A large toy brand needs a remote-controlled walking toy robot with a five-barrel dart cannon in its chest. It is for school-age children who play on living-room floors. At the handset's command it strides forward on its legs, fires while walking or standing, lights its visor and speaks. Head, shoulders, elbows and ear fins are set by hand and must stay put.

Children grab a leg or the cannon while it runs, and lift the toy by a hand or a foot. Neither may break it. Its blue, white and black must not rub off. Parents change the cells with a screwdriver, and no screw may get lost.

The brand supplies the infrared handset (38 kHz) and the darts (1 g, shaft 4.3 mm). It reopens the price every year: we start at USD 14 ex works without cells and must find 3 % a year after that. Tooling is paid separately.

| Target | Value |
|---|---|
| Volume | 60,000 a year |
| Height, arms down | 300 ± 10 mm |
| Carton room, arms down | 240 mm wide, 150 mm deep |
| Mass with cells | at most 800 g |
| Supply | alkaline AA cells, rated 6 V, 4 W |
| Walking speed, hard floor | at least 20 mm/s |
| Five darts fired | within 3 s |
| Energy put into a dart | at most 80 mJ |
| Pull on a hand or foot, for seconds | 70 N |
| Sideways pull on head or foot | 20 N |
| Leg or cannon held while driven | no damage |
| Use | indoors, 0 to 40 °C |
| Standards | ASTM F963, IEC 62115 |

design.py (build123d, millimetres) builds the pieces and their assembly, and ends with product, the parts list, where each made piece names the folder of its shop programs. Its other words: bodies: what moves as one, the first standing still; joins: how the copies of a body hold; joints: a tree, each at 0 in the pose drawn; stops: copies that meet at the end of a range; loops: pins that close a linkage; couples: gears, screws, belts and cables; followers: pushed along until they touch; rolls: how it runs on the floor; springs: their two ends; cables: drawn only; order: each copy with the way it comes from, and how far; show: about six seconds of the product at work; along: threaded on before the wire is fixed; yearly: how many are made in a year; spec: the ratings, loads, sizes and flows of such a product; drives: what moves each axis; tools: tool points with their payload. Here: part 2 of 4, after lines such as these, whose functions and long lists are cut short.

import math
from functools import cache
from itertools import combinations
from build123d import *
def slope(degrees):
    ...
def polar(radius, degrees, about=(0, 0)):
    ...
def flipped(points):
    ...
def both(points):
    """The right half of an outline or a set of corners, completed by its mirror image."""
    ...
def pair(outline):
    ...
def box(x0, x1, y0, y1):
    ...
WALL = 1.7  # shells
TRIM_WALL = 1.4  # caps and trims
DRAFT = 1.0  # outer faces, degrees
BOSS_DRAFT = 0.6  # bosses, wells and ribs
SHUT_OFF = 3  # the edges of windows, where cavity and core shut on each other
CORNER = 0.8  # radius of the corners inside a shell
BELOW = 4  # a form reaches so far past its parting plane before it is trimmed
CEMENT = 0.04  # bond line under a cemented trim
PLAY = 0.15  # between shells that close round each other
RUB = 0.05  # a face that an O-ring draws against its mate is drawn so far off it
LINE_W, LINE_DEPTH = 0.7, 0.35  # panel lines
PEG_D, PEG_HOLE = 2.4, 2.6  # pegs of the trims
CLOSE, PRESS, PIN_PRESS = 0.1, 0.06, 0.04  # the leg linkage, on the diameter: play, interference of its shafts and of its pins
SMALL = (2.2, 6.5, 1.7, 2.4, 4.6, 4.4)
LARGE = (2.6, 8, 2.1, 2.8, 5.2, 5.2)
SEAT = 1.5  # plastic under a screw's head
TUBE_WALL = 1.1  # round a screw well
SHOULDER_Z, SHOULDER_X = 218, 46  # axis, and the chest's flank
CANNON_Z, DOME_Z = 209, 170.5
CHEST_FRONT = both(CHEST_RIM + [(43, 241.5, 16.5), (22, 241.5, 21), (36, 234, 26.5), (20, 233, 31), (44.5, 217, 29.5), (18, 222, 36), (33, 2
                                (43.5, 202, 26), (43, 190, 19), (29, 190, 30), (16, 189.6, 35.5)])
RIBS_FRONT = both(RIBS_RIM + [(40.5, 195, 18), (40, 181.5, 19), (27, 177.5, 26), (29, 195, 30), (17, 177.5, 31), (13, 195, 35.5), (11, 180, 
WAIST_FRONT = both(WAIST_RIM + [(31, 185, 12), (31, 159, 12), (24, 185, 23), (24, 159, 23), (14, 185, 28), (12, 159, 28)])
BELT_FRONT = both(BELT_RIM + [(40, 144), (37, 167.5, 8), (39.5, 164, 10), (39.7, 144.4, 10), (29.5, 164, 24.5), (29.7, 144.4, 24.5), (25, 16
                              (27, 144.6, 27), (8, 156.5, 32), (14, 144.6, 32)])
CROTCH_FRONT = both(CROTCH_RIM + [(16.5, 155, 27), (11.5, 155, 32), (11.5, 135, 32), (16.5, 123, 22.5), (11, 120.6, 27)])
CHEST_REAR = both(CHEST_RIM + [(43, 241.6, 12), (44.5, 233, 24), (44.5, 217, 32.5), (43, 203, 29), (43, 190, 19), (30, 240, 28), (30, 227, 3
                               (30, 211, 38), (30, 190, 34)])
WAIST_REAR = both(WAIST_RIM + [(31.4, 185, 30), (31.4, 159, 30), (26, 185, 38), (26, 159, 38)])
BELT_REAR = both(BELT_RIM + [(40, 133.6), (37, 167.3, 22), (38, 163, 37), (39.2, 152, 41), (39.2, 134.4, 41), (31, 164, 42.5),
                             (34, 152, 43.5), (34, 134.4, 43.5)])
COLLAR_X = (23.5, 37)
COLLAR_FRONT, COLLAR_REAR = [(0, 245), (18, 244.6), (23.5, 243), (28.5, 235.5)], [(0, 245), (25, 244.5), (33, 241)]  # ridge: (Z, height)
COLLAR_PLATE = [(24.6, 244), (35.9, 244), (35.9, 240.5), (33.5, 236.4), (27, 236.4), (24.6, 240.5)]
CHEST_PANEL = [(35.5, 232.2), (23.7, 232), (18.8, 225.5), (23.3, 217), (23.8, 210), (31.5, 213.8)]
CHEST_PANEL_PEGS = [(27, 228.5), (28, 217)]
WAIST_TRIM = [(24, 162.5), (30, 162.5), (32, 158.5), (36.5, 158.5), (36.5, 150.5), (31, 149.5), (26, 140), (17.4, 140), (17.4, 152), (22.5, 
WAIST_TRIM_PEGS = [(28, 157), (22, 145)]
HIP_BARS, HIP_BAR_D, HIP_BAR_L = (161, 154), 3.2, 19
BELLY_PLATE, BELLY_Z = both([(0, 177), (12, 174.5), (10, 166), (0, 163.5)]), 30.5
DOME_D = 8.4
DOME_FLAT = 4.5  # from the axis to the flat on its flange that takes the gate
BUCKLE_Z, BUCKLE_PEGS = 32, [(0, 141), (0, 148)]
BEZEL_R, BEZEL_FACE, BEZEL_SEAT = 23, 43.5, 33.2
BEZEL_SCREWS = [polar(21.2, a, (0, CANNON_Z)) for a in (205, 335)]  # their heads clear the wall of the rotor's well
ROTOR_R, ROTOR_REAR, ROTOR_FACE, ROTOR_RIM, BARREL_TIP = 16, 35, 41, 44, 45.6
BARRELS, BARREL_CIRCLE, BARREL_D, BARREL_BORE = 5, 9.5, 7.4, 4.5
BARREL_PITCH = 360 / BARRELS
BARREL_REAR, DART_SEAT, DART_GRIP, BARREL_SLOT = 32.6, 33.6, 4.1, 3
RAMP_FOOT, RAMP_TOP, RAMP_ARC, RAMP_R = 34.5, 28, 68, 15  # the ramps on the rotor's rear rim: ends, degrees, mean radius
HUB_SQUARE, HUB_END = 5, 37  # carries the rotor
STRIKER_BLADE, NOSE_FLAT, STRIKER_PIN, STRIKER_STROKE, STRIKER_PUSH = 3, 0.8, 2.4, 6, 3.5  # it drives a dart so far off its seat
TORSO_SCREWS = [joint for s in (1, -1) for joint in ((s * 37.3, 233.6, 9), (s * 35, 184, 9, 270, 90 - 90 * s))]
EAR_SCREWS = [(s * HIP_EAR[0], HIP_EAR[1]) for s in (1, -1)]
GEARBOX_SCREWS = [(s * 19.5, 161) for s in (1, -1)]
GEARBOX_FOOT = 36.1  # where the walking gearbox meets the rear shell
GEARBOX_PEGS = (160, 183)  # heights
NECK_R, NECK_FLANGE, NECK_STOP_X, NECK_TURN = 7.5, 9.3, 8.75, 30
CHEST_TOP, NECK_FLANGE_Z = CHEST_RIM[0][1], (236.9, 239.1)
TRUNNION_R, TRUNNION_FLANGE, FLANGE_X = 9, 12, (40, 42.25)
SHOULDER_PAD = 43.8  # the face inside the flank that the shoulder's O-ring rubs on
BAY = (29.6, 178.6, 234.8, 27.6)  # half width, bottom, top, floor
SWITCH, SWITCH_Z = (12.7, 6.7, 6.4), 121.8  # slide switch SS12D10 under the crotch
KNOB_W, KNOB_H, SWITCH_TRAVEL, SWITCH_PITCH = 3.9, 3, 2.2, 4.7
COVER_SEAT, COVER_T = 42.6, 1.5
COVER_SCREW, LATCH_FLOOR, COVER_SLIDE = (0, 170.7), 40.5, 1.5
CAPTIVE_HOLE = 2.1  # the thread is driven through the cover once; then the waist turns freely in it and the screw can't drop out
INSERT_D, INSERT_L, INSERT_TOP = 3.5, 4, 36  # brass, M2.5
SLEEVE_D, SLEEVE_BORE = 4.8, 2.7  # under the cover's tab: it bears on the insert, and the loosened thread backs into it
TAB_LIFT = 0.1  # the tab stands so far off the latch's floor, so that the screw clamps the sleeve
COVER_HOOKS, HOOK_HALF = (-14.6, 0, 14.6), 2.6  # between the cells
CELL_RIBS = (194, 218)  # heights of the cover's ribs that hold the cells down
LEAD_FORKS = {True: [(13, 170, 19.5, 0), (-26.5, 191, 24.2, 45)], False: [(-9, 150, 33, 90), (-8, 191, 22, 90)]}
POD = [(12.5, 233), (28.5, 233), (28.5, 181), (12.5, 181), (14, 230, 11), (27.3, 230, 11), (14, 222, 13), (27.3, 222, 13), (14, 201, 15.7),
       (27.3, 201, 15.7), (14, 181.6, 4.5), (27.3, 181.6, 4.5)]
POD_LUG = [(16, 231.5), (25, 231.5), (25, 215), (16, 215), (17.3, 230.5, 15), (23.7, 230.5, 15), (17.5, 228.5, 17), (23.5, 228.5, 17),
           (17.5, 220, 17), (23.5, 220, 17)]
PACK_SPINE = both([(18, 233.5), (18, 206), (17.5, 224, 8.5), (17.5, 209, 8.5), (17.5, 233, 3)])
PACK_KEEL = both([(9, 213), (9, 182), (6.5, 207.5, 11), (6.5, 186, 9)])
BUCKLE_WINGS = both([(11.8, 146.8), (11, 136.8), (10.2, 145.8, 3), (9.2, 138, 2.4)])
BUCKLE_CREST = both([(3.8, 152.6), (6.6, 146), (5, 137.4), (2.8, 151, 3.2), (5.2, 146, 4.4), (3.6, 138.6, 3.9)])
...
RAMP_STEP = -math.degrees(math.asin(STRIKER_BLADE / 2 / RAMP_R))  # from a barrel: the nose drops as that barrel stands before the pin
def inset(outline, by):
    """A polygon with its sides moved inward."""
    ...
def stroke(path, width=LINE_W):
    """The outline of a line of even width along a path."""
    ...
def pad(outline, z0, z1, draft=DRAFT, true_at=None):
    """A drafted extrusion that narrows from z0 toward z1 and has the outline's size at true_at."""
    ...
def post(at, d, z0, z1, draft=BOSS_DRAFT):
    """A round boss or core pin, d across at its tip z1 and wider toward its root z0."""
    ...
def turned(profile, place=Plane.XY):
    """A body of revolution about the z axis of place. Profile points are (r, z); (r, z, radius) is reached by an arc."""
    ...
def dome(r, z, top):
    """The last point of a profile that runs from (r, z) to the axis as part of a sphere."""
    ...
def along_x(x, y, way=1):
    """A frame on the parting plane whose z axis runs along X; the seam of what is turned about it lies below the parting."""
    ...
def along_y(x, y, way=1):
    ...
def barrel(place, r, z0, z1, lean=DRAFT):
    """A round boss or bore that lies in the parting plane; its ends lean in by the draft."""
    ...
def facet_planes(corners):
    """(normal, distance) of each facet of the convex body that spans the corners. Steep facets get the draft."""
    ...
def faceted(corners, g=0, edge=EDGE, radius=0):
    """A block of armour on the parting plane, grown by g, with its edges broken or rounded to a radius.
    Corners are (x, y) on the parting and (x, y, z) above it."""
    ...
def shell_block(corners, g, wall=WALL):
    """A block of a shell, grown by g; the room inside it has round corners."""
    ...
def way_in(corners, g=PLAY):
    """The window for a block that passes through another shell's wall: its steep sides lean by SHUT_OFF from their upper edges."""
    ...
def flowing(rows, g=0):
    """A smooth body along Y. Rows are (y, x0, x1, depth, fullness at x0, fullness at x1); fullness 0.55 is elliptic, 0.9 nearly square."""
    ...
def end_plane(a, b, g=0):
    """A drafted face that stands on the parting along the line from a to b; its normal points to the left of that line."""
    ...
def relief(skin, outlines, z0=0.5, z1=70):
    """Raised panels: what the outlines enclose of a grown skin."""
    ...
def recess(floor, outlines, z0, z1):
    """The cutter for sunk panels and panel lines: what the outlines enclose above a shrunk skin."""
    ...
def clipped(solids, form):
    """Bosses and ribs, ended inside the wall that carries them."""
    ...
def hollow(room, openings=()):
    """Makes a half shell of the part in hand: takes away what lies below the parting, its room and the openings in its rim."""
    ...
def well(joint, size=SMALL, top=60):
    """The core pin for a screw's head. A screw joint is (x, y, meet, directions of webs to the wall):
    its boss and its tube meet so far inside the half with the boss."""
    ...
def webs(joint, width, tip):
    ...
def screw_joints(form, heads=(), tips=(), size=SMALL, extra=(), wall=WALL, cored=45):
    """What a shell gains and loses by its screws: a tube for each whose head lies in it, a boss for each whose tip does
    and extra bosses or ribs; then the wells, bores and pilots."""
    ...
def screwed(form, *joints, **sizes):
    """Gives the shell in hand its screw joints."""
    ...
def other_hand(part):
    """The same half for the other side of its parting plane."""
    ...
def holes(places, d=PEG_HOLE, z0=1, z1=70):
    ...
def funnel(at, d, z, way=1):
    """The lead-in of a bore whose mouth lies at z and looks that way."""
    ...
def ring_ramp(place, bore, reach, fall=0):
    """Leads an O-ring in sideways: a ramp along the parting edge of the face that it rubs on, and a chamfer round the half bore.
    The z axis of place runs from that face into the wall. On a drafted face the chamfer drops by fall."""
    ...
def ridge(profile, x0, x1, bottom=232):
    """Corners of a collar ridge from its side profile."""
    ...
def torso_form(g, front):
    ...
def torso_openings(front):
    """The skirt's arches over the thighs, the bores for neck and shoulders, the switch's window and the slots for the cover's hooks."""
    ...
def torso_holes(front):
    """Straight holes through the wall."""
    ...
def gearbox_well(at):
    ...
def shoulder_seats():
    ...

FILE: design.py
def torso_shell(front, extra, more_bores):
    """What both halves share: the room, the screws, the ears for the belt's screws, the switch's pocket and the forks for the leads; the rear half also gets the neck's stops."""
    stops = [] if front else [pad(rib, 46, 6, BOSS_DRAFT, 6) for rib in pair(box(NECK_STOP_X, NECK_STOP_X + 2.4, 236.6, 241))]
    length, width, height = SWITCH
    top = SWITCH_Z + height
    pocket = [pad(box(x - 0.7, x + 0.7, 120, top + 3 * (abs(x) < 3)), 46, 0, BOSS_DRAFT, 0)
              for x in (-length / 2 - 0.85, -SWITCH_PITCH / 2, length / 2 + 0.85)]
    pads = [pad(face, 14, -BELOW - 1, BOSS_DRAFT, 0)
            for face in pair(box(SHOULDER_PAD, 50, SHOULDER_Z - TRUNNION_FLANGE, SHOULDER_Z + TRUNNION_FLANGE))]
    forks = [Pos(x, y) * Rot(0, 0, turn) * pad(box(-1.6, 1.6, s * (WIRE_D + 0.15), s * (WIRE_D + 1.55)), z + 17, z, 0.5, z)
             for x, y, z, turn in LEAD_FORKS[front] for s in (1, -1)]
    joints = ((), TORSO_SCREWS) if front else (TORSO_SCREWS, ())
    bosses, bores = screw_joints(lambda g: torso_form(g, front), *joints, LARGE, extra + stops + pocket + forks)
    bores += [pad(box(-4, -1, SWITCH_Z - 0.1, top + 0.15), -1, width / 2 + (0.15 if front else CEMENT)),
              pad(box(-3.3, -1, 118, 123), -1, KNOB_W / 2 + 0.3)]
    for s, (x, y) in zip((1, -1), EAR_SCREWS):
        ear = 7.5 if front else 5.5
        bosses += [pad(box(x - s * 4.4, x, y - 2.4, y + 2.4), 0, ear - 0.3), post((x, y), 5.2 if front else 6.6, 0, ear, DRAFT)]
        bores += [post((x, y), SMALL[2], -1, 5.8)] if front else [post((x, y), SMALL[3], -1, SEAT, 0), post((x, y), SMALL[4], ear + 1, SEAT)]
    hollow(torso_form(-WALL, front) - pads, torso_openings(front))
    add(bosses)
    add(bores + torso_holes(front) + more_bores, mode=Mode.SUBTRACT)


def hip_bar(s, height):
    """A half-round rib on the belt's sloping corner; its rear end runs into the block at the belt's side."""
    normal, d = max(facet_planes(tuple(BELT_FRONT)), key=lambda p: p[0].dot(Vector(s * 0.82, 0, 0.57)))
    middle, r, half = Vector(s * 35.2, height, 16.5), HIP_BAR_D / 2, HIP_BAR_L / 2
    along = Plane(middle + normal * (d - 0.15 - normal.dot(middle)), x_dir=-normal, z_dir=normal.cross(Vector(0, s, 0)))
    return turned([(0, -half), (r, r - half, -r), (r, half - r), (0, half, -r)], along) - faceted(BELT_FRONT, -WALL / 2)


@cache
def make_torso_front():
    chest, ribs, belt, crotch = (lambda g, b=b: faceted(b, g) for b in (CHEST_FRONT, RIBS_FRONT, BELT_FRONT, CROTCH_FRONT))
    collar = ridge(COLLAR_FRONT, *COLLAR_X)
    panels = [relief(chest(0.8), pair([(34, 211), (43, 213), (42, 203), (39, 196), (30, 192)]), 15, 40),
              relief(ribs(1.1), pair([(28.5, 188.5), (36.5, 188.5), (36, 180.5), (28.5, 179)]) + pair([(15, 183), (19, 186), (24, 179), (17, 178.2)]),
                     17, 38),
              relief(belt(0.7), pair([(7.5, 156), (24, 162), (26, 150), (17, 145.6), (12.5, 148.5), (7.5, 153)]), 24, 36),
              relief(crotch(0.9), [both([(6.9, 135), (10.6, 121.2)])], 24, 35),
              relief(crotch(0.6), pair([(6.6, 149.3), (10, 149.3), (11, 154), (7.8, 154.4)]), 31, 34),
              relief(faceted(WAIST_FRONT, 0.9), pair([(23.6, 173.3), (20.4, 171.3), (18.8, 163.4), (23.4, 165)]), 21, 30),
              pad(CHIN_TAB, 34.2, 38.6, 12, 35.5)]
    panels += [relief(faceted(block, 0.8), [plate], 17, 32) for block, plate in zip(pair(collar), pair(COLLAR_PLATE))]
    louvres = [recess(crotch(0.3), [box(-4.6 - 0.6 * k, 4.6 + 0.6 * k, 132 - 2.3 * k, 133.2 - 2.3 * k) for k in range(5)], 26, 35),
               recess(ribs(0.5), pair(box(30, 34.6, 181.5, 187)), 20, 33), recess(belt(0.3), pair(box(20, 24, 151.6, 157)), 25, 33)]
    sockets = [post((WALK_SHIFT, y), 7.6, 40, -WALK_PLAN[0][0] + 0.1) for y in GEARBOX_PEGS]
    mounts = [post(at, SMALL[5], 40, foot) for *at, foot in flipped(CANNON_EARS)]
    seats = [post(at, 6.4, 40, BEZEL_SEAT) for at in BEZEL_SCREWS] + [post(flipped([CANNON_REST])[0], 2.6, 40, CANNON_FRONT)]
    receiver = stroke([(x, DOME_Z + y) for x, y in both([(3.7, -3), (3.7, 3.5)])], 1.1)
    seats.append(pad(receiver, 32, 26.5, BOSS_DRAFT, 26.5))
    pins = [post((WALK_SHIFT, y), 5.3, 50, 17, -0.5) for y in GEARBOX_PEGS]
    pins += [post(at, SMALL[2] + 0.05, 50, foot, -0.5) for *at, foot in flipped(CANNON_EARS)]
    with BuildPart() as half:
        add(torso_form(0, True))
        add(panels + [hip_bar(s, height) for s in (1, -1) for height in HIP_BARS] + shoulder_seats())
        add(louvres, mode=Mode.SUBTRACT)
        torso_shell(True, sockets + mounts + seats, [clipped(pins, torso_form(-WALL, True))])
    return half.part


def cover_rebate():
    return pad(box(-BAY[0] - 1, BAY[0] + 1, BAY[1] - 3, BAY[2] + 0.3), 50, COVER_SEAT, DRAFT, COVER_SEAT)


def cover_pilot():
    """The seat of the brass insert, under a pocket in which the loosened screw's end slides with the cover."""
    x, y = COVER_SCREW
    return [post(COVER_SCREW, INSERT_D - 0.08, 41, INSERT_TOP - INSERT_L - 0.8, 0),
            pad(box(x - 2.6, x + 2.6, y - 2.6 - COVER_SLIDE, y + 2.6), 41, INSERT_TOP, BOSS_DRAFT, INSERT_TOP)]


@cache
def make_torso_rear():
    panels = [relief(faceted(CHEST_REAR, 1), pair([(31, 211.5), (43, 216.5), (42, 204), (38, 195), (31, 191.5)]), 20, 42),
              relief(faceted(WAIST_REAR, 1.2), pair([(18, 175), (25, 175), (25, 165.8), (15.5, 165.8)]), 37, 41)]
    dividers = [pad(box(x - 0.55, x + 0.55, 190, 223), BAY[3] - 0.5, BAY[3] + 3) for x in (-14.6, 0, 14.6)]
    rings = [turned([(2.2, 49.6), (2.9, 49.6), (2.9, 51), (2.2, 51)], Plane((x, 149.2, 0))) for x in (-6.8, 0, 6.8)]
    tubes = [post(at, SMALL[4] + 2 * TUBE_WALL, 50, GEARBOX_FOOT) for at in GEARBOX_SCREWS]
    guides = [pad(shelf, 46, 0, BOSS_DRAFT, 0) for shelf in pair(box(LEG_X + 0.3, 41, 159.4, 160.6))]  # back the legs' levers
    x, y = COVER_SCREW
    bosses = [post(COVER_SCREW, 2 * INSERT_D, 41, INSERT_TOP - INSERT_L - 1.6),
              pad(box(x - 3.9, x + 3.9, y - 3.9 - COVER_SLIDE, y + 3.9), 41, INSERT_TOP - 1.3, BOSS_DRAFT, INSERT_TOP)]
    bores = [gearbox_well(at) for at in GEARBOX_SCREWS] + holes(GEARBOX_SCREWS, SMALL[3], GEARBOX_FOOT - 1, GEARBOX_FOOT + SEAT) + cover_pilot()
    with BuildPart() as half:
        add(torso_form(0, False))
        add(panels + dividers + shoulder_seats())
        add(rings + [cover_rebate()], mode=Mode.SUBTRACT)
        torso_shell(False, tubes + bosses + guides, bores)
    return half.part


def overlay(outline, block, thickness, pegs, z0, lines=(), lean=DRAFT):
    """A trim that lies on a block of armour and is located by pegs."""
    with BuildPart() as trim:
        add(pad(outline, z0, 60, lean, z0 + 10))
        add(faceted(block, thickness), mode=Mode.INTERSECT)
        if lines:
            add(recess(faceted(block, thickness - 0.5), lines, z0, 60), mode=Mode.SUBTRACT)
        add(faceted(block, CEMENT), mode=Mode.SUBTRACT)
        with BuildPart() as pins:
            add(holes(pegs, PEG_D, z0, 60))
            add(faceted(block, 0.5), mode=Mode.INTERSECT)
            add(faceted(block, -WALL), mode=Mode.SUBTRACT)
    return trim.part


def left_right(part):
    return mirror(part, about=Plane.YZ)


@cache
def make_chest_panel_left():
    return overlay(CHEST_PANEL, CHEST_FRONT, 1.9, CHEST_PANEL_PEGS, 22)


def make_chest_panel_right():
    return left_right(make_chest_panel_left())


@cache
def make_waist_trim_right():
    with BuildPart() as trim:
        add(overlay(WAIST_TRIM, BELT_REAR, 2.2, WAIST_TRIM_PEGS, 36, [box(18.5, 22.5, 143, 150), box(30.6, 31.4, 151, 158)]))
        add(relief(faceted(BELT_REAR, 2.9), [box(32, 36, 151.6, 158)], 41, 49) - faceted(BELT_REAR, 1))
    return trim.part


def make_waist_trim_left():
    return left_right(make_waist_trim_right())


def make_belly_plate():
    with BuildPart() as plate:
        add(pad(BELLY_PLATE, 0, 2.2, 15))
        add(holes(both([(8, 170.5)]), PEG_D, -1.6, 0))
        add(holes([(0, DOME_Z)], DOME_D + 0.1, -1) + holes([(0, DOME_Z)], DOME_D + 2, -1, 1.05), mode=Mode.SUBTRACT)
    return plate.part


def dome_room():
    r = DOME_D / 2 - 1.2
    return turned([(0, -1), (r + 0.1, -1), (r, 2.5), dome(r, 2.5, 3.8)])


def make_dome():
    """The window of the infrared receiver."""
    r = DOME_D / 2
    with BuildPart() as window:
        add(turned([(0, 0), (r + 0.9, 0), (r + 0.9, 1), (r, 1), (r - 0.05, 3.2), dome(r - 0.05, 3.2, 5)]))
        split(bisect_by=end_plane((0, DOME_FLAT), (1, DOME_FLAT)), keep=Keep.BOTTOM)
        add(dome_room(), mode=Mode.SUBTRACT)
    return window.part


def make_buckle():
    with BuildPart() as buckle:
        add([faceted(BUCKLE_WINGS, 0, 0.6), faceted(BUCKLE_CREST, 0, 0.6)])
        split(bisect_by=Plane.XY)
        add(pad(box(-0.7, 0.7, 146.8, 152), 6, 3.2, 5), mode=Mode.SUBTRACT)
        add(holes(BUCKLE_PEGS, PEG_D, -1.6, 0))
    return buckle.part


@cache
def bezel_form(g):
    with BuildPart() as form:
        add(turned([(0, 26), (BEZEL_R + g + 0.2, 26), (BEZEL_R + g, 38.5 + g / 2), (BEZEL_R - 2.4 + g / 2, 42.6 + g), (ROTOR_R + 1.5, BEZEL_FACE + g),
                    (0, BEZEL_FACE + g)], Plane((0, CANNON_Z, 0), x_dir=(0, 1, 0))))
        add([faceted(b, g, 0.6) for b in (BEZEL_HOOD, BEZEL_CHIN, BEZEL_LUG, flipped(BEZEL_LUG))])
        add(post((0, CANNON_Z), 2 * (ROTOR_R + 0.4 - g), 50, 25, BOSS_DRAFT), mode=Mode.SUBTRACT)
    return form.part


def bezel_seat():
    return [faceted(CHEST_FRONT, CEMENT), faceted(RIBS_FRONT, CEMENT), pad(inset(CHIN_TAB, -0.4), 30, 44, BOSS_DRAFT, 36)]


def make_bezel():
    with BuildPart() as bezel:
        add(bezel_form(0))
        add(bezel_form(-TRIM_WALL), mode=Mode.SUBTRACT)
        add(clipped([post(at, 4.6, 44, 30) for at in BEZEL_SCREWS], bezel_form(-TRIM_WALL / 2)))
        add(bezel_seat() + [post(at, SMALL[2], 30, BEZEL_SEAT + SMALL[1] + 0.6) for at in BEZEL_SCREWS], mode=Mode.SUBTRACT)
        add([relief(faceted(lug, 0.7, 0.6), [stroke([(s * 23.2, 203), (s * 20.6, 196)], 3.4)], 37, 45) for s, lug in zip((1, -1), pair(BEZEL_LUG))])
        joints = [stroke([polar(r, a, (0, CANNON_Z)) for r in (15, 22.4)]) for a in (0, 50, 130, 180, 235, 305)]
        joints += [stroke([(s * 5.4, 231.6), (s * 6.6, 235.2)]) for s in (1, -1)]
        add(recess(bezel_form(-LINE_DEPTH), joints, 31.6, 45), mode=Mode.SUBTRACT)
    return bezel.part


def barrel_angles():
    return [270 + k * BARREL_PITCH for k in range(BARRELS)]


def rotor_wells():
    """The bores, which narrow to the grip just above the darts' seats, and the well for the centre screw."""
    r = BARREL_BORE / 2
    bore = [(0, DART_SEAT), (DART_GRIP / 2, DART_SEAT), (r - 0.05, DART_SEAT + 3), (r + 0.07, 50), (0, 50)]
    return [turned(bore, Plane((*polar(BARREL_CIRCLE, a), 0))) for a in barrel_angles()] + [post((0, 0), SMALL[4] + 0.4, 50, HUB_END + SEAT)]


def ramp_gap():
    """What one ramp takes from the rotor's rim, from the step behind the barrel at 0 degrees up to the next crest."""
    turns = [RAMP_STEP - 2 + k * (RAMP_ARC + 4) / 6 for k in range(7)]
    height = lambda turn: RAMP_FOOT - (RAMP_FOOT - RAMP_TOP) * (turn - RAMP_STEP) / RAMP_ARC
    gap = Solid.make_loft([Wire.make_polygon([(*polar(r, turn), z) for r, z in box(RAMP_R - 1.5, RAMP_R + 1.5, RAMP_TOP - 1, height(turn))])
                           for turn in turns])
    return gap.split(Plane((0, -STRIKER_BLADE / 2, RAMP_FOOT), z_dir=(0, 1, -slope(BOSS_DRAFT))))


def make_rotor():
    """It carries its own ramps, so each barrel is in time with the striker whichever way it goes on its square."""
    back, inside, half = ROTOR_FACE - 1.5, 2 * RAMP_R - ROTOR_R, BARREL_SLOT / 2
    with BuildPart() as rotor:
        add(turned([(0, back), (inside - 0.06, back), (inside + 0.06, RAMP_TOP), (ROTOR_R - 0.08, RAMP_TOP), (ROTOR_R, ROTOR_REAR),
                    (ROTOR_R - 0.2, ROTOR_RIM), (ROTOR_R - 1.7, ROTOR_RIM), (ROTOR_R - 1.8, ROTOR_FACE), (0, ROTOR_FACE)]))
        add([Rot(0, 0, a) * ramp_gap() for a in barrel_angles()], mode=Mode.SUBTRACT)
        for at in (polar(BARREL_CIRCLE, a) for a in barrel_angles()):
            add([post(at, BARREL_D - 0.1, ROTOR_FACE - 1, BARREL_TIP), post(at, BARREL_D - 0.9, ROTOR_FACE - 1, BARREL_REAR)])
        add(post((0, 0), 9, ROTOR_FACE - 1, BARREL_REAR))
        slot = both([(half + 0.08, BARREL_REAR - 0.6), (half, back - 0.3)])
        add(turned([(BARREL_CIRCLE + x, z) for x, z in slot]), mode=Mode.SUBTRACT)
        socket = pad(inset(box(-HUB_SQUARE / 2, HUB_SQUARE / 2, -HUB_SQUARE / 2, HUB_SQUARE / 2), -0.1), 32, HUB_END, BOSS_DRAFT, HUB_END)
        add(rotor_wells() + holes([(0, 0)], SMALL[3], 30) + [socket], mode=Mode.SUBTRACT)
    return rotor.part

@cache
def backpack_form(g):
    with BuildPart() as form:
        add([shell_block(b, g, COVER_T) for b in (POD, flipped(POD), POD_LUG, flipped(POD_LUG), PACK_SPINE, PACK_KEEL)])
    return form.part


def make_backpack():
    """The battery cover; Z = 0 is its seat."""
    half, low, high, _ = BAY
    ribs = [relief(faceted(PACK_SPINE, 0.7), [box(x - 0.6, x + 0.6, 224.5, 232.5) for x in (-9, -3, 3, 9)], 2, 11)]
    panels = [recess(faceted(PACK_SPINE, -LINE_DEPTH), [box(-10.5, 10.5, 214, 222.5)], 6, 10)]
    nozzles = []
    for s, pod, panel in zip((1, -1), pair(POD), pair(box(15.2, 26.1, 182.7, 200))):
        ribs.append(relief(faceted(pod, 0.5), [box(s * x - 0.7, s * x + 0.7, 203.5, 213.5) for x in (17.5, 24)], 10, 18))
        panels += [recess(faceted(pod, -LINE_DEPTH), [panel], 3, 17), post((s * 20.5, 222.7), 2.4, 18, 16.3)]
        for y in (195.6, 187.2):  # on the pod's lower slope
            face = Plane((s * 20.6, y, 4.5 + (y - 181.6) * 11.2 / 19.4), z_dir=(0, -11.2, 19.4))
            nozzles.append(turned([(1.8, -0.5), (4.7, -0.5), (3.7, 0.7), (2.8, 0.7)], face))
    holders = clipped([pad(box(-half, half, y - 0.5, y + 0.5), 18, 0, BOSS_DRAFT, 0) for y in CELL_RIBS], backpack_form(-COVER_T / 2))
    rim = stroke([(-4.2, 183), (-4.2, 168.2), (4.2, 168.2), (4.2, 183)], 1.5)  # ties the tab to the cover's keel
    floor, tip = LATCH_FLOOR - COVER_SEAT, INSERT_TOP - COVER_SEAT
    tab = [pad(box(-5, 5, 167.4, low + 0.4), 0, floor + TAB_LIFT), pad(rim, 0, 1.3) - pad(box(-6, 6, low - 2.4, 184), -1, 2, 0),
           pad(box(-5, 5, low - 2.5, 182.6), 0, 2.8) - backpack_form(-COVER_T / 2), post(COVER_SCREW, SLEEVE_D, 0, tip)]
    hooks = [pad(box(x - HOOK_HALF, x + HOOK_HALF, high - 1.4, high + reach), z0, z1)
             for x in COVER_HOOKS for reach, z0, z1 in ((1.4, -0.5, -1.9), (0.1, 0, -0.5))]
    with BuildPart() as cover:
        add([backpack_form(0), pad(box(-half - 0.8, half + 0.8, low - 0.3, high + 0.1), 0, COVER_T)])
        add(ribs)
        add(panels, mode=Mode.SUBTRACT)
        add(nozzles)
        hollow(backpack_form(-COVER_T))
        add([holders] + tab + hooks)
        add(holes([COVER_SCREW], CAPTIVE_HOLE, -4, 0) + [post(COVER_SCREW, 5.3, 3, 0)], mode=Mode.SUBTRACT)
        add(post(COVER_SCREW, SLEEVE_BORE, tip, floor), mode=Mode.SUBTRACT)
    return cover.part


# ======================================================================== head


@cache
def helmet(g, front):
    with BuildPart() as body:
        add(flowing([(y, -w, w, depth[not front], 0.66, 0.66) for y, w, *depth in HELMET], g))
        split(bisect_by=end_plane((0, CROWN_Z), (1, CROWN_Z), g), keep=Keep.BOTTOM)
        split(bisect_by=end_plane((1, CHIN_Z), (0, CHIN_Z), g), keep=Keep.BOTTOM)
    return body.part


def neck(g):
    """The plain stem; head_shell adds its shoulder on the torso and the flange under the torso's top."""
    r = NECK_R + g
    return barrel(along_y(0, 0), r, 238.5 + 3 * g, CHIN_Z + 3, SHUT_OFF)


def ear_arcs(g, front, way):
    """The ridge that arches over an ear, and the swell under it."""
    (x0, x1), r, axis = RIDGE_X, RIDGE_R + g, along_x(0, EAR_Z, way)
    ridge = turned([(12, x0 - 1.2 - g), (r, x0 - g), (r - 0.3, x1 + 0.6 * g, 9), (12, x1 + 3.6 + g)], axis)
    swell = turned([(0, 12), (16.2 + g, 12), (15.8 + g, 16.6 + g / 2), (11.5 + g / 2, 20.6 + g, -6),
                    (4, EAR_X - 0.4 + g), (0, EAR_X - 0.3 + g)], axis)
    arcs = [arc.split(end_plane((1, y), (0, y), g), Keep.BOTTOM) for arc, y in ((ridge, EAR_Z - 0.5), (swell, EAR_Z - 8))]
    return [arc.split(Plane((0, CROWN_Z, RIDGE_END + g), z_dir=(0, 0.3, 1)), Keep.BOTTOM) for arc in arcs] if front else arcs


@cache
def head_form(g, front):
    with BuildPart() as form:
        add([helmet(g, front), neck(g)] + [faceted(MASK, g)] * front)
        add(ear_arcs(g, front, 1) + ear_arcs(g, front, -1))
    return form.part


def head_openings():
    ears = [barrel(along_x(0, EAR_Z, s), EAR_PIVOT / 2 + 0.15, 17, 23, SHUT_OFF) for s in (1, -1)]
    ears += [cut for s in (1, -1) for cut in ring_ramp(along_x(s * EAR_PAD, EAR_Z, s), EAR_PIVOT + 0.3, 4.7)]
    return ears + [barrel(along_y(0, 0), PEG_HOLE / 2, CROWN_Z - 3, CROWN_Z + 1), barrel(along_y(0, 0), NECK_R - WALL - 0.01, 236, 244, SHUT_OFF)]


def head_outside(front):
    if front:
        return [pad(inset(VISOR, 1.6), 30, 12, SHUT_OFF, 20)] + holes([CREST_PEG], z0=20.5)
    return [pad(box(-3.2, 3.2, y, y + 1), 25, 18, BOSS_DRAFT, 22) for y in (268.4, 271.2)]


def head_shell(front, extra, more_bores=()):
    """What both halves share: the neck's flange and shoulder, the ears' seats, the room and the screws."""
    collars = [barrel(along_y(0, 0), NECK_FLANGE, *NECK_FLANGE_Z), barrel(along_y(0, 0), NECK_R + 2.5, CHEST_TOP + RUB, CHIN_Z + 0.5)]
    collars += [barrel(along_x(0, EAR_Z, s), 5.6, 19, EAR_X - RUB) for s in (1, -1)]
    if not front:  # a lug whose flanks lie flat on the torso's stops
        flank = [((NECK_STOP_X - RUB) / math.cos(math.radians(NECK_TURN)) - z * slope(NECK_TURN), z) for z in (7.5, 13.6)]
        heights = (NECK_FLANGE_Z[0] + 0.1, NECK_FLANGE_Z[1] - 0.1)
        collars.append(faceted(both([(x, y, z) for x, z in [(7, 0)] + flank for y in heights]), 0, 0).split(Plane.XY))
    pads = [pad(face, 25, -BELOW - 1, BOSS_DRAFT, 0) for face in pair(box(EAR_PAD, 23, EAR_Z - 5, EAR_Z + 5))]
    bosses, bores = screw_joints(lambda g: head_form(g, front), *(((), HEAD_SCREWS) if front else (HEAD_SCREWS, ())), extra=extra)
    add(collars)
    hollow(head_form(-WALL, front) - pads, head_openings())
    add(bosses)
    add(bores + head_outside(front) + list(more_bores), mode=Mode.SUBTRACT)


@cache
def make_head_front():
    studs = [o for at in TEMPLE_STUDS for o in pair([polar(0.75, 60 * k, at) for k in range(6)])]
    vents = [o for x, y in ((15.6, 275.4), (16.1, 272.6), (16.6, 269.8)) for o in pair(box(x, 19.4, y, y + 1.7))]
    tabs = [pad(box(s * 4.6 - 2.2, s * 4.6 + 2.2, 256.4, 258.8), 23, 26.6, 8) for s in (1, -1)]
    forks = [pad(box(s * 3.55 - 1, s * 3.55 + 1, LAMP[0] + 1.2, LAMP[0] + 2.4), 28, LAMP[1] - 2, BOSS_DRAFT, LAMP[1]) for s in (1, -1)]
    top = HEAD_SCREWS[0][1]
    ribs = [pad(box(-0.7, 0.7, top, CROWN_Z), 28, 6.4, BOSS_DRAFT, 6.4),
            pad(box(-9, 9, top - 0.7, top + 0.7), 28, 10, BOSS_DRAFT, 10)]  # brace the top screw's boss
    with BuildPart() as half:
        add(head_form(0, True))
        add([relief(helmet(2.4, True), pair(BROW), 9, 30), relief(helmet(2, True), pair(CHEEK) + studs, 10.6, 30)] + tabs)
        add(relief(helmet(1.3, True), vents + pair(TEMPLE), 9.6, 30))
        head_shell(True, forks + ribs)
    return half.part


@cache
def make_head_rear():
    seats = [pad(o, 25, SPEAKER_FACE - 2.5, BOSS_DRAFT, 12)
             for o in (box(8.4, 11.8, 269, 270.2), box(-11.8, -8.4, 269, 270.2), box(-0.6, 0.6, 255.5, 259))]
    with BuildPart() as half:
        add(head_form(0, False))
        add(relief(helmet(0.7, False), [box(-19.5, 19.5, 274, 277.4)], 9, 26))
        head_shell(False, seats, [post((0, SPEAKER_Z), SPEAKER_D + 0.06, 10, SPEAKER_FACE + CEMENT)])
    return half.part


def make_visor():
    """Unpigmented, so that the lamp shines through."""
    with BuildPart() as visor:
        add(relief(helmet(1.4, True), [inset(VISOR, 0.1)], 10, 30))
        add(helmet(CEMENT, True), mode=Mode.SUBTRACT)
    return visor.part


def make_crest():
    with BuildPart() as crest:
        add(faceted(CREST, 0, 0.6))
        split(bisect_by=Plane.XY.offset(12))
        marks = [stroke([(x, 287.2), (x, 292)]) for x in (-1.3, 1.3)] + [box(-2.4, 2.4, 276.4, 278.2)]
        floor = faceted(CREST, -LINE_DEPTH, 0.6)
        add([recess(floor, marks, 18, 29), turned([(2.3, 22), (2.9, 22), (3, 28), (2.2, 28)], Plane((*CREST_RING, 0))) - floor], mode=Mode.SUBTRACT)
        add(helmet(CEMENT, True), mode=Mode.SUBTRACT)
        add(post(CREST_PEG, PEG_D, 24.5, 21.5, 0))
    return crest.part


def make_crown():
    with BuildPart() as crown:
        add(turned([(0, -2), (PEG_D / 2, -2), (PEG_D / 2, 0), (10.2, 0), (10.1, 1), dome(10.1, 1, 2.9)]))
    return crown.part


def nape_seat():
    """The helmet's back, and the way past its widest line."""
    return [helmet(CEMENT, False), pad(both([(18.3, 255), (19.6, 260.5), (20.6, 266)]), -NAPE_REACH - 1, 0.3, SHUT_OFF, 0)]


def make_nape_hose():
    low, high = NAPE[0][0] + 0.3, NAPE[-1][0] - 0.3
    with BuildPart() as hose:
        add(flowing([(y, -w, w, depth + NAPE_REACH, 0.78, 0.78) for y, w, depth in NAPE]))
        split(bisect_by=end_plane((0, high), (1, high)), keep=Keep.BOTTOM)
        split(bisect_by=end_plane((1, low), (0, low)), keep=Keep.BOTTOM)
        split(bisect_by=Plane.XY)
        add([pad(box(x - 0.6, x + 0.6, 255, 266), 35, NAPE[2][2] + NAPE_REACH - 1.2, 10, 31) for x in (-6.5, 6.5)], mode=Mode.SUBTRACT)
        add([Pos(0, 0, NAPE_REACH) * s for s in nape_seat() + [well(j) for j in HEAD_SCREWS[1:]]], mode=Mode.SUBTRACT)
    return hose.part


def jaw_frame():
    """The hose's plane in the front half's frame: its Y runs up and back along the cheeks."""
    height, depth, tilt = JAW
    return Plane((0, height, depth), x_dir=(1, 0, 0), z_dir=(0, math.cos(math.radians(tilt)), math.sin(math.radians(tilt))))


def jaw_seat():
    return [jaw_frame().location.inverse() * s for s in (helmet(CEMENT, True), faceted(MASK, CEMENT))]


def make_jaw_hose():
    r = JAW_D / 2
    with BuildPart() as hose:
        with BuildLine() as path:
            FilletPolyline(JAW_PATH, radius=4.4)
        with BuildSketch(along_x(*JAW_PATH[0])):
            Circle(r)
        sweep(path=path.line)
        mirror(about=Plane.YZ)
        sleeve = [(0, -9), (r + 0.2, -8.9), (r + 0.6, -8), (r + 0.6, -7), (r + 0.2, -6.7), (r + 0.35, -4.2)]
        add(turned(sleeve + [(a, -b) for a, b in sleeve[::-1]], along_x(0, 0)))
        add([faceted([(x + s, y) for s in (-1.1, 1.1) for y in (-1, 1.7)] + [(x + s, y, 4.9) for s in (-0.5, 0.5) for y in (0.5, 1.5)], 0,
                     0).split(Plane.XY) for x in (-5.6, 5.6)])
        add(jaw_seat(), mode=Mode.SUBTRACT)
    return hose.part


@cache
def make_ear_fin_left():
    """Hangs on its pivot at the origin; Z points away from the head."""
    r, end, (cone, angle) = EAR_PIVOT / 2, EAR_SEAT - EAR_X, EAR_LEAD_IN
    pivot = [(0, end), (r - cone * slope(angle), end), (r, end + cone), (r - (end + cone) * slope(BOSS_DRAFT), 0), (0, 0)]
    with BuildPart() as fin:
        add([faceted(EAR_FIN, 0, 0.6), faceted(EAR_BLADE, 0, 0.6)])
        add([post(at, 3, 3, 5.2, 10) for at in EAR_STUDS] + [pad(box(x - 7, x - 2.6, y - 2.4, y - 0.4), 3, 5.6, 10) for x, y in EAR_STUDS])
        add(recess(faceted(EAR_BLADE, -LINE_DEPTH, 0.6), [stroke([(-5, -19.4), (0.6, -22), (6.4, -19.4)])], 2, 6), mode=Mode.SUBTRACT)
        split(bisect_by=Plane.XY)
        add(faceted(EAR_FIN, -1.9), mode=Mode.SUBTRACT)
        add([turned(pivot), post((0, 0), EAR_PIVOT + 1.6, 4, 0)])
        add(post((0, 0), SMALL[2], end, 3.6), mode=Mode.SUBTRACT)
    return fin.part


def make_ear_fin_right():
    return other_hand(make_ear_fin_left())


# ======================================================================== legs


@cache
def thigh_body(g, inner):
    with BuildPart() as body:
        add(flowing(THIGH_INNER if inner else THIGH, g))
        split(bisect_by=end_plane((0, THIGH_TOP), (1, THIGH_TOP), g), keep=Keep.BOTTOM)
    return body.part


def knee_seat(g):
    return post(KNEE, KNEE_D + 0.3 - 1.6 * g, 25, KNEE_SEAT - CEMENT + 0.8 * g)


@cache
def thigh_form(g, inner):
    with BuildPart() as form:
        add(thigh_body(g, inner))
        r, w = KNUCKLE_R + g, KNUCKLE_W + g
        add(turned([(0, -3), (r, -3), (r - 0.3, w - 2), (r - 2.3, w), (0, w)], Plane((*KNUCKLE, 0))))
        split(bisect_by=end_plane(*KNEE_LINE[::-1], g - PLAY), keep=Keep.BOTTOM)
        add(knee_seat(g), mode=Mode.SUBTRACT)
        add(faceted(THIGH_TONGUE, g, 0))
    return form.part


def thigh_openings():
    """The rod passes out through the tongue."""
    return [pad(box(7.2, 16.6, 72, 82), -1, 6, SHUT_OFF, ROD_T / 2)]


def rod_window():
    """The rod's sleeve stands out here, where it is seen as the leg is hung; the window leaves it the leg's swing and no more."""
    reach, turn = math.hypot(*ROD_OFFSET) * math.radians(FULL_STRIDE), bearing_of(HIP, ROD_TOP) + 90
    with BuildPart() as window:
        for z in (2.5, 14):
            with BuildSketch(Plane((*ROD_TOP, z))):
                SlotCenterToCenter(2 * reach, ROD_EYE + 1 + 2 * (z - HIP_FACE) * slope(SHUT_OFF), rotation=turn)
        loft()
    return window.part.solid()


def hip_bore(end):
    """It bears at its far end, so that the two halves hold the shaft as widely as they can."""
    r = (LEG_SHAFT_D + CLOSE) / 2
    return turned([(0, -1), (r + (end - 2) * slope(BOSS_DRAFT), -1), (r, end - 3), (r, end), (0, end)], Plane((*HIP, 0)))


def clip_way():
    """The hip's clip is pushed down onto the shaft through the top of the closed thigh."""
    r, depth = HIP_CLIP[1] / 2 + 0.3, HIP_CLIP[2] + 0.2
    return [post(HIP, 2 * r, -1, depth), pad(box(HIP[0] - r + 0.1, HIP[0] + r - 0.1, HIP[1], THIGH_TOP + 2), -1, depth)]


def hip_room(inner):
    return [hip_bore(HIP_FACE + 1)] if inner else [hip_bore(HIP_SOCKET), *clip_way()]


def thigh_outside(inner):
    """Holes that the cavity forms."""
    found = [post(at, KNEE_POST_D + 0.25, 12, TONGUE_HALF - WALL - 0.5) for at in (KNEE_SCREW, KNEE_POST)]
    return found + ([rod_window(), post(HIP, HIP_HUB + 1, 14, HIP_FACE), funnel(HIP, LEG_SHAFT_D + CLOSE, HIP_FACE)] if inner else [])


@cache
def thigh_half(inner):
    first, pitch, count = THIGH_RIBS
    grooves = [box(-22, -3.5 + 0.016 * (y - 131) ** 2 * (y < 131), y, y + 1.1) for y in (first + k * pitch for k in range(count))]
    line = stroke([(9.5, 108), (11, 118), (15, 128), (20, 134), (25, 123), (21, 110), (15, 98)])
    floor = thigh_body(-0.65, inner)
    marks = [recess(floor, grooves, 5, 17)] + ([] if inner else [recess(floor, [line], 6, 17)])
    marks += [pad(stroke([polar(3, a, KNUCKLE), polar(9, a, KNUCKLE)], 1.2), 12, KNUCKLE_W - 0.8) for a in (-12, 24, 60)]
    heads, tips = ([THIGH_SCREW_REAR], [THIGH_SCREW_FRONT]) if inner else ([THIGH_SCREW_FRONT], [THIGH_SCREW_REAR])
    shaft_end = ROD_SHAFT_L / 2 - LEG_X + 0.3  # the outer halves shut the rods' shaft in
    rod_guide = pad(box(8, 18, 127.4, 128.6), 20, ROD_T / 2 + 0.3, BOSS_DRAFT, 2)
    shaft_stop = pad(stroke([polar(r, 61, ROD_TOP) for r in (-5, 5)], 1.4), 20, shaft_end, BOSS_DRAFT, shaft_end)
    bosses, bores = screw_joints(lambda g: thigh_form(g, inner), heads, tips, extra=[post(HIP, HIP_HUB, 20, 0), rod_guide] + [shaft_stop] * (not inner))
    with BuildPart() as half:
        add(thigh_form(0, inner))
        hollow(thigh_form(-WALL, inner), thigh_openings())
        add(bosses)
        if inner:
            with BuildSketch() as lever:
                taper = [(LEVER_W / 2 - (y - HIP[1]) * slope(FULL_STRIDE), y) for y in LEVER_ENDS]
                Polygon(*[(HIP[0] + x, y) for x, y in both(taper)], align=None)
                fillet(lever.vertices().group_by(Axis.Y)[-1], 3)
                with Locations(CRANK):
                    SlotCenterToCenter(2 * THROW + 0.6, CRANK_PIN + 0.2, rotation=90, mode=Mode.SUBTRACT)
            extrude(amount=LEVER_T)
        add(post(HIP, HIP_HUB - 0.4, 4, HIP_FACE + 0.5 if inner else HIP_SOCKET + TRIM_WALL))
        add(bores + hip_room(inner) + thigh_outside(inner), mode=Mode.SUBTRACT)
        add(marks, mode=Mode.SUBTRACT)
    return half.part


def calf_dome(g):
    r, top = CALF_DOME_R + g, CALF_DOME_H + g
    return turned([(0, 6), (r + 0.3, 6), (r, 14 + g / 2), dome(r, 14 + g / 2, top)], Plane((*CALF_DOME, 0), x_dir=(0, 1, 0)))


@cache
def shin_form(g):
    with BuildPart() as form:
        add([faceted(SHIN, g), faceted(SHIN_CHEEK, g, 0), calf_dome(g)])
    return form.part


@cache
def shin_room(g):
    with BuildPart() as room:
        add(shin_form(g))
        add(knee_seat(g), mode=Mode.SUBTRACT)
    return room.part


def shin_openings():
    tongue = pad(inset(TONGUE_PLAN, -PLAY), -1, TONGUE_HALF + PLAY, SHUT_OFF, TONGUE_HALF - 2)
    return [tongue, pad(box(-12, 24, 28, 47), -1, 13.4 - WALL - 0.02, SHUT_OFF, 4)]


def shin_holes():
    return holes([CALF_PEG, CUFF_PEG, KNEE_PEG], z1=20) + holes([ANKLE], PIVOT_D + CLOSE / 2, z1=20)


@cache
def shin_blank():
    marks = [post(polar(6, 45 + 90 * k, CALF_DOME), 2.4, 22, 17, 3) - calf_dome(-0.65) for k in range(4)]
    ring = turned([(9, 17.3), (9.7, 17), (9.9, 20), (8.8, 20)], Plane((*CALF_DOME, 0)))
    spokes = recess(calf_dome(-LINE_DEPTH), [stroke([polar(r, a, CALF_DOME) for r in (10.4, 13.4)]) for a in (45, 135, 200, 340)], 14, 21)
    lines = [stroke([(12.5, 89.5), (16.5, 93)]), stroke([(16, 85), (21, 88.5)]), stroke([(-21, 91), (-11.5, 101.5)])]
    with BuildPart() as blank:
        add([shin_form(0), faceted(SHIN_FAIRING, 0, 0)])
        add(relief(faceted(SHIN, 0.5), [[(-14, 92), (-10.5, 96), (-7, 91), (-10.5, 87.5)], stroke([(-15, 80), (-6, 62)], 1.6)], 5, 20))
        add(marks + [ring, knee_seat(0), spokes, recess(faceted(SHIN, -LINE_DEPTH), lines, 7, 15)], mode=Mode.SUBTRACT)
        hollow(shin_room(-WALL), shin_openings())
        add(clipped([post(KNEE_POST, KNEE_POST_D, 22, 0.1)], shin_room(-WALL / 2)))
        add([clipped([post(KNEE_POST, KNEE_POST_D - 2.8, 22, -1, -0.5)], shin_room(-WALL))] + shin_holes(), mode=Mode.SUBTRACT)
    return blank.part


@cache
def shin_half(inner):
    joints = SHIN_SCREWS + [KNEE_SCREW]
    with BuildPart() as half:
        add(shin_blank())
        screwed(shin_room, *((joints, ()) if inner else ((), joints)), extra=[post(KNEE_SCREW, KNEE_POST_D, 22, 0.1)] * (not inner))
    return half.part


def calf_openings():
    return [way_in(tuple(SHIN)), calf_dome(PLAY)]


@cache
def calf_half(inner):
    with BuildPart() as half:
        add(faceted(CALF))
        add(recess(faceted(CALF, -0.45), [stroke([(22, y + 0.8), (39, y)], 1) for y in (64.2, 72)], -1, 17), mode=Mode.SUBTRACT)
        hollow(faceted(CALF, -WALL), calf_openings())
        screwed(lambda g: faceted(CALF, g), *(([CALF_SCREW], ()) if inner else ((), [CALF_SCREW])))
        add(post(CALF_PEG, PEG_D, 14.2, 11.7))
    return half.part


@cache
def cuff_form(g):
    with BuildPart() as form:
        add([faceted(b, g) for b in (CUFF, CUFF_HUMP, CUFF_LUG)])
    return form.part


def cuff_openings():
    """The shin comes in from above, and the foot's tower from below."""
    skirt = [(x, y - 6, *z) for x, y, *z in CUFF]
    return [way_in(tuple(SHIN)), faceted(SHIN_FAIRING, PLAY, 0), faceted(SHIN_CHEEK, PLAY, 0),
            clipped([pad(box(-14.6, 36.1, 26, 35), -1, 25)], way_in(tuple(skirt), -WALL - 0.5))]


@cache
def cuff_blank():
    r = CUFF_BOSS_D / 2
    boss = turned([(0, 13.8), (r + 0.1, 13.8), (r - 0.2, 20.6), (r - 1.2, 21.6, -1), (r - 2, 21.6), (r - 2.4, 20), (0, 20)], Plane((*CUFF_BOSS, 0)))
    spikes = [faceted([(x - 1.4, 44), (x + 1.4, 44), (x + 0.8, 53), (x - 0.8, 53), (x - 1, 44.5, 18.6), (x + 1, 44.5, 18.6), (x + 0.4, 52.4, 16.4),
                       (x - 0.4, 52.4, 16.4)], 0, 0) for x in (6, 12)]
    with BuildPart() as blank:
        add(cuff_form(0))
        add([relief(faceted(CUFF, 0.45), [box(-18, 40, 32.6, CUFF_BAND)], -1, 25), boss] + spikes)
        add([recess(faceted(CUFF, -LINE_DEPTH), [stroke([(x, 38), (x + 4.5, 48)], 2.2) for x in (17.5, 24)], 15, 22),
             recess(faceted(CUFF_HUMP, -0.5), [box(-20, -14.6, y, y + 2.4) for y in (47.8, 55)], 1.5, 9)], mode=Mode.SUBTRACT)
        hollow(cuff_form(-WALL), cuff_openings())
        add([clipped([post(ANKLE, 6.4, 25, 13.7), post(CUFF_PEG, 4.4, 25, 13.7)], cuff_form(-WALL / 2)), post(CUFF_PEG, PEG_D, 13.8, 11.9)])
        add(post(ANKLE, PIVOT_SEAT, 13, 18.2), mode=Mode.SUBTRACT)
    return blank.part


@cache
def cuff_half(inner):
    with BuildPart() as half:
        add(cuff_blank())
        screwed(cuff_form, *(([CUFF_SCREW], ()) if inner else ((), [CUFF_SCREW])))
    return half.part


@cache
def foot_form(g):
    with BuildPart() as form:
        add([shell_block(b, g) for b in (SOLE, INSTEP, TOWER, TOE, HEEL)])
    return form.part


@cache
def bumpers(g):
    """The raised corners of the toe and the rim and centre of the heel."""
    with BuildPart() as raised:
        add(clipped([pad(inset(TOE_BUMPER, -g - 0.3), 8 - g, 24)], faceted(TOE, 0.6 + g)))
        add(clipped([pad(inset(HEEL_BUMPER, -g - 0.3), -1, 24), faceted([(36, 6), (36, 19), (47, 19), (47, 6), (36.3, 6.3, 11), (46.7, 6.3, 11),
                                                                         (36.3, 18.7, 6), (46.7, 18.7, 6)], g, 0)], faceted(HEEL, 0.4 + g)))
    return raised.part


def foot_openings():
    wheels = [pad(box(x - 6.6, x + 6.6, -2, 3.4), -1, WHEEL_W / 2 + 0.4, SHUT_OFF, WHEEL_W / 2) for x, _ in AXLES]
    seats = [post(a, PIVOT_SEAT, 12, 18.2) for a in AXLES] + [post(PAWL, 2.05, 1, 12.2)]
    seats += [post(ROD_FOOT, PIVOT_D - PIN_PRESS, 1, 8.2, 0), funnel(ROD_FOOT, PIVOT_D - PIN_PRESS, ROD_T / 2 + 0.15, -1)]
    windows = [pad(box(12, 23.6, 34, 48), -1, ROD_T / 2 + 1, SHUT_OFF, 1), pad(box(26, 32, 29, 32), -1, 4.5, SHUT_OFF, 1)]
    return wheels + windows + seats


def foot_outside():
    return [post(ANKLE, PIVOT_D + CLOSE, 13, -0.1)]

@cache
def foot_blank():
    plates = [relief(faceted(INSTEP, 1.2) + faceted(SOLE, 0.9), [FOOT_PLATE], 14, 26),
              relief(faceted(INSTEP, 0.7), [box(-18, -14.5, 9, 23), box(-8.5, -5, 15, 22.5)], 14, 26)]
    lines = [stroke([(x, 26), (x, 21), (x - 3, 17)]) for x in (18, 21.5)] + [stroke([(x, 31), (x - 1, 25)], 1) for x in (-19, -15.5)]
    marks = [recess(faceted(INSTEP, -LINE_DEPTH), lines, 12, 22),
             recess(faceted(TOE, -0.45), [box(x, x + 1, 21 + (x + 41) * 0.22, 32) for x in range(-41, -24, 2)], 10.5, 20),
             recess(faceted(HEEL, -0.45), [box(x, x + 0.9, 12, 22) for x in (34.8, 37.6)], 14, 22)]
    (nose, step), face = AXLE_NOSE, WHEEL_W / 2 + 0.3
    bosses = [s for axle in AXLES for s in webs((*axle, 0, 270), 4, face + step + 0.3)] + webs((*ANKLE, 0, 180, 90), 5, 0.2)
    bosses += [s for axle in AXLES for s in (post(axle, 6.4, 30, face + step), post(axle, nose, face + step, face))]
    bosses += [post(ANKLE, 6.4, 30, 0), post(ROD_FOOT, 7, 30, ROD_T / 2 + 0.15), post(PAWL, 4.6, 30, RATCHET_W / 2 + 0.15)]
    with BuildPart() as blank:
        add([foot_form(0), bumpers(0)])
        add(plates)
        add(marks + [post(at, 1.6, 26, z, 5) for *at, z in FOOT_RIVETS], mode=Mode.SUBTRACT)
        hollow(foot_form(-WALL))
        add(clipped(bosses, foot_form(-WALL / 2)))
        add(foot_openings() + foot_outside(), mode=Mode.SUBTRACT)
    return blank.part


@cache
def foot_half(inner):
    with BuildPart() as half:
        add(foot_blank())
        screwed(foot_form, *((FOOT_SCREWS, ()) if inner else ((), FOOT_SCREWS)), cored=15)
    return half.part


def make_knee_disc():
    r = KNEE_D / 2
    with BuildPart() as disc:
        add(turned([(0, KNEE_H - 0.6), (4.2, KNEE_H - 1.2, 15), (5.4, KNEE_H), (6.8, KNEE_H), (r - 0.2, 3), (r, 0), (r - TRIM_WALL, 0),
                    (r - TRIM_WALL - 0.2, 2.5), (6, KNEE_H - 1.7), (4.6, KNEE_H - 2.6), (0, KNEE_H - 2.2)]))
        add(post((0, -KNEE_PEG_R), PEG_D - 0.03, KNEE_H - 1.1, -1.5))
        flute = Solid.make_box(1, 0.6, 8, Plane((r - 0.45, -0.3, 2.7), x_dir=(0.81, 0, 0.59), z_dir=(-0.59, 0, 0.81)))
        with PolarLocations(0, 20):
            add(flute, mode=Mode.SUBTRACT)
    return disc.part


@cache
def make_levelling_rod_right():
    r = (ROD_SHAFT_D + CLOSE) / 2
    with BuildPart() as rod:
        with BuildSketch():
            Polygon(*stroke(ROD_PATH, ROD_W)[::-1], align=None)
            with Locations(ROD_PATH[0], ROD_PATH[-1]):
                Circle(ROD_EYE / 2)
            with Locations(ROD_PATH[-1]):
                Circle((PIVOT_D + CLOSE) / 2, mode=Mode.SUBTRACT)
        extrude(amount=ROD_T / 2, both=True)
        add(post((0, 0), ROD_EYE - 0.4, ROD_T / 2, ROD_SLEEVE))
        add([turned([(0, -ROD_T), (r, -ROD_T), (r, ROD_T / 2), (r + 0.1, ROD_SLEEVE), (0, ROD_SLEEVE)]), funnel((0, 0), 2 * r + 0.2, ROD_SLEEVE)],
            mode=Mode.SUBTRACT)
    return rod.part


def make_levelling_rod_left():
    return other_hand(make_levelling_rod_right())


def leg_shaft_groove():
    """From each end to the near wall of the groove for the clip."""
    return LEG_SHAFT_L / 2 - LEG_X - 0.05 - HIP_GROOVE_W


def make_leg_shaft():
    r, end, near = LEG_SHAFT_D / 2, LEG_SHAFT_L / 2, LEG_SHAFT_L / 2 - leg_shaft_groove()
    half = [(r, near - HIP_GROOVE_W), (HIP_CLIP[0] / 2, near - HIP_GROOVE_W), (HIP_CLIP[0] / 2, near), (r, near), (r, end - SHAFT_CHAMFER),
            (r - SHAFT_CHAMFER, end), (0, end)]
    with BuildPart() as shaft:
        add(turned([(x, -z) for x, z in half[::-1]] + half))
    return shaft.part


def make_wheel():
    r, half = WHEEL_SEAT / 2, WHEEL_W / 2
    with BuildPart() as wheel:
        add(turned([(PIVOT_BORE / 2 + 0.15, -half), (r - 0.4, -half), (r - 0.03, 0.6 - half), (r + 0.03, TYRE_W + 0.6 - half),
                    (r + 0.6, TYRE_W + 0.6 - half), (r + 0.7, 0), (r + 0.6, half - TYRE_W - 0.6),
                    (r + 0.03, half - TYRE_W - 0.6), (r - 0.03, half - 0.6), (r - 0.4, half), (PIVOT_BORE / 2 + 0.15, half), (PIVOT_BORE / 2, 0)]))
        with BuildSketch():
            step = 360 / RATCHET_TEETH
            Polygon(*[p for k in range(RATCHET_TEETH)
                      for p in (polar(RATCHET_R - RATCHET_DEPTH, k * step), polar(RATCHET_R, k * step), polar(RATCHET_R, k * step + 4))], align=None)
            Circle(r, mode=Mode.SUBTRACT)
        extrude(amount=RATCHET_W / 2, both=True)
    return wheel.part


def make_tyre():
    with BuildPart() as tyre:
        with BuildSketch():
            Circle(TYRE_D / 2)
            Circle(WHEEL_SEAT / 2 - 0.2, mode=Mode.SUBTRACT)
            with PolarLocations(TYRE_D / 2, 20, start_angle=9):
                Circle(0.4, mode=Mode.SUBTRACT)
        extrude(amount=TYRE_W / 2, both=True)
    return tyre.part


def make_pawl():
    """Its weight lays it on the rear wheel's ratchet."""
    with BuildPart() as pawl:
        with BuildSketch():
            Circle(2.6)
            x, y = AXLES[1][0] - PAWL[0] + 0.65, AXLES[1][1] + RATCHET_R - RATCHET_DEPTH - PAWL[1] + 0.12
            Polygon((x, y), (0.6, -2), (0, 2), (-4, 1), (x, y + 1.6), align=None)
            Circle(1.1, mode=Mode.SUBTRACT)
        extrude(amount=RATCHET_W / 2 - 0.1, both=True)
    return pawl.part


# ======================================================================== arms


def elbow_frame():
    """The elbow in the upper arm's frame."""
    return Location((*ELBOW, 0), (0, 0, SPLAY))


def disc_frame():
    return Plane((*DISC_AT, 0), x_dir=(0, 0, -1), z_dir=(*polar(1, DISC_TILT), 0))


@cache
def pauldron(g):
    with BuildPart() as body:
        add(flowing(UPPER_ARM, g))
        add(pad(inset(PAULDRON, -g), -3, 26, DRAFT, 0), mode=Mode.INTERSECT)
        if g == -WALL:  # the room's corners, where the crown meets the upright sides
            sides = [face for face in body.faces().filter_by(GeomType.PLANE) if face.center().Z > 0]
            fillet([edge for face in sides for edge in face.edges().filter_by(GeomType.BSPLINE) if edge.center().Z > 2], CORNER)
    return body.part


@cache
def upper_arm_form(g):
    with BuildPart() as form:
        add([pauldron(g), faceted(ARM_CORE, g)])
    return form.part


def stem_room(thickness, y0, y1, depth=STEM_W / 2 + 0.1, lean=BOSS_DRAFT):
    """Room for a length of the elbow link's stem."""
    return elbow_frame() * pad(box(LINK_X - thickness / 2 - 0.1, LINK_X + thickness / 2 + 0.1, y0, y1), -1, depth, lean, STEM_W / 2)


@cache
def stem_socket():
    """A thick floor under the elbow link's cross bar, and a box round its tail."""
    side, floor = TAIL_T / 2 + 1.4, STEM_TOP + 0.15
    with BuildPart() as socket:
        for outline in (box(LINK_X - 4.6, LINK_X + 6, 11, floor + 0.9), box(LINK_X - side, LINK_X + side, 11.5, TAIL_END + GATE_ROOM + 1.4)):
            add(elbow_frame() * pad(outline, 25, 0, BOSS_DRAFT, 0))
        add([stem_room(STEM_T, 8, floor), stem_room(TAIL_T, 9, TAIL_END + GATE_ROOM)], mode=Mode.SUBTRACT)
        add([stem_room(TAIL_T, CROSS_Y[0] - 0.1, CROSS_Y[1] + 0.15, CROSS_HALF + 0.2), stem_room(TAIL_T, CROSS_Y[1] + 2, TAIL_END - 1.6, 26)],
            mode=Mode.SUBTRACT)
    return socket.part


def upper_arm_openings():
    inner_arm = [Pos(x, 0) * way_in(tuple(INNER_ARM)) for x in (0, -6)] + [shoulder_collar(PLAY), pad(box(62, 67.3, 185, 189.6), -1, 11, SHUT_OFF, 5)]
    return inner_arm + [stem_room(STEM_T, 8, STEM_TOP + 0.15, lean=SHUT_OFF), barrel(disc_frame(), 2.05, -3, 1)]


def hose_frame():
    """Under the core's sloping face, with X along the hose."""
    normal, d = max(facet_planes(tuple(ARM_CORE)), key=lambda p: p[0].Z)
    a, b = (Vector(x, y, (d - HOSE_SUNK - normal.X * x - normal.Y * y) / normal.Z) for x, y in HOSE_ENDS)
    return Plane(b, x_dir=a - b, z_dir=normal)


def armpit_frame():
    """On the inner arm's lower slope, with X up along it."""
    top, foot = (Vector(*p) for p in INNER_ARM[1:3])
    way = (top - foot).normalized()
    return Plane(foot + way * 0.8, x_dir=way, z_dir=Vector(0, 0, 1).cross(way)).offset(CEMENT / 2)


@cache
def upper_arm_blank():
    with BuildPart() as blank:
        add(upper_arm_form(0))
        add(relief(pauldron(0.9), [box(78, 84.5, y, y + 3) for y in (204.5, 216)], 6, 24))
        lines = [stroke([(64.5, 235.8), (67.5, 235.4), (70, 231.8), (76, 233.6)]),
                 stroke([(73, 243.6), (55.5, 243.6), (52, 234), (55.5, 225.8), (63, 222.3), (71, 215.8), (76.3, 206), (79, 196.5)])]
        add(recess(flowing(UPPER_ARM, -LINE_DEPTH), lines, 7, 24), mode=Mode.SUBTRACT)
        add(recess(flowing(UPPER_ARM, -0.6), [SHOULDER_CAP], 1, 24), mode=Mode.SUBTRACT)
        add(turned([(0, 20.6), (4.9, 20.6), (4.8, 22.2), (3.8, 22.3), (3.6, 23.4), (3, 23.8), (0, 23.8)], Plane((*BUTTON, 0))))
        hollow(upper_arm_form(-WALL), upper_arm_openings())
    return blank.part


@cache
def upper_arm_half(rear):
    peg = post(ARM_PEG, ARM_PEG_D, 25, 4)
    brace = pad(stroke([(74, 200.6), UPPER_SCREWS[1][:2]], 2.4), 25, 3.4, BOSS_DRAFT, 3.4)  # from the socket to the lower screw
    spine = pad(stroke([(ARM_PEG[0], 200.5), ARM_PEG, (67.5, 222), (67.5, 246)], 1.2),
                25, 9, BOSS_DRAFT, 9)  # bridges the step under the shoulder's armour
    with BuildPart() as half:
        add(upper_arm_blank())
        screwed(upper_arm_form, *((UPPER_SCREWS, ()) if rear else ((), UPPER_SCREWS)), extra=[peg, brace, spine, *stem_socket().solids()])
    return half.part


def shoulder_collar(g):
    return barrel(along_x(0, SHOULDER_Z), COLLAR_R + g, SHOULDER_X + RUB - g, 56.9 + g)


@cache
def inner_arm_form(g):
    with BuildPart() as form:
        add([shell_block(INNER_ARM, g), shoulder_collar(g), barrel(along_x(0, SHOULDER_Z), TRUNNION_R + 2 * g, 41.2 + g, 52)])
    return form.part


def inner_arm_openings():
    pegs = [Plane(armpit_frame().from_local_coords((x, 0, 0)), x_dir=(0, 0, -1), z_dir=armpit_frame().z_dir) for x in ARMPIT_PEGS]
    return [barrel(along_x(0, SHOULDER_Z), TRUNNION_R - 2 * WALL - 0.01, 38, 44, SHUT_OFF)] + [barrel(at, PEG_HOLE / 2, -2.2, 1) for at in pegs]


def inner_arm_outside():
    """The bores of the two eyes."""
    return [post(BUTTON, SMALL[4] + 2 * TUBE_WALL + 0.2, 22, -1), post(ARM_PEG, ARM_PEG_D, 12, -1)]
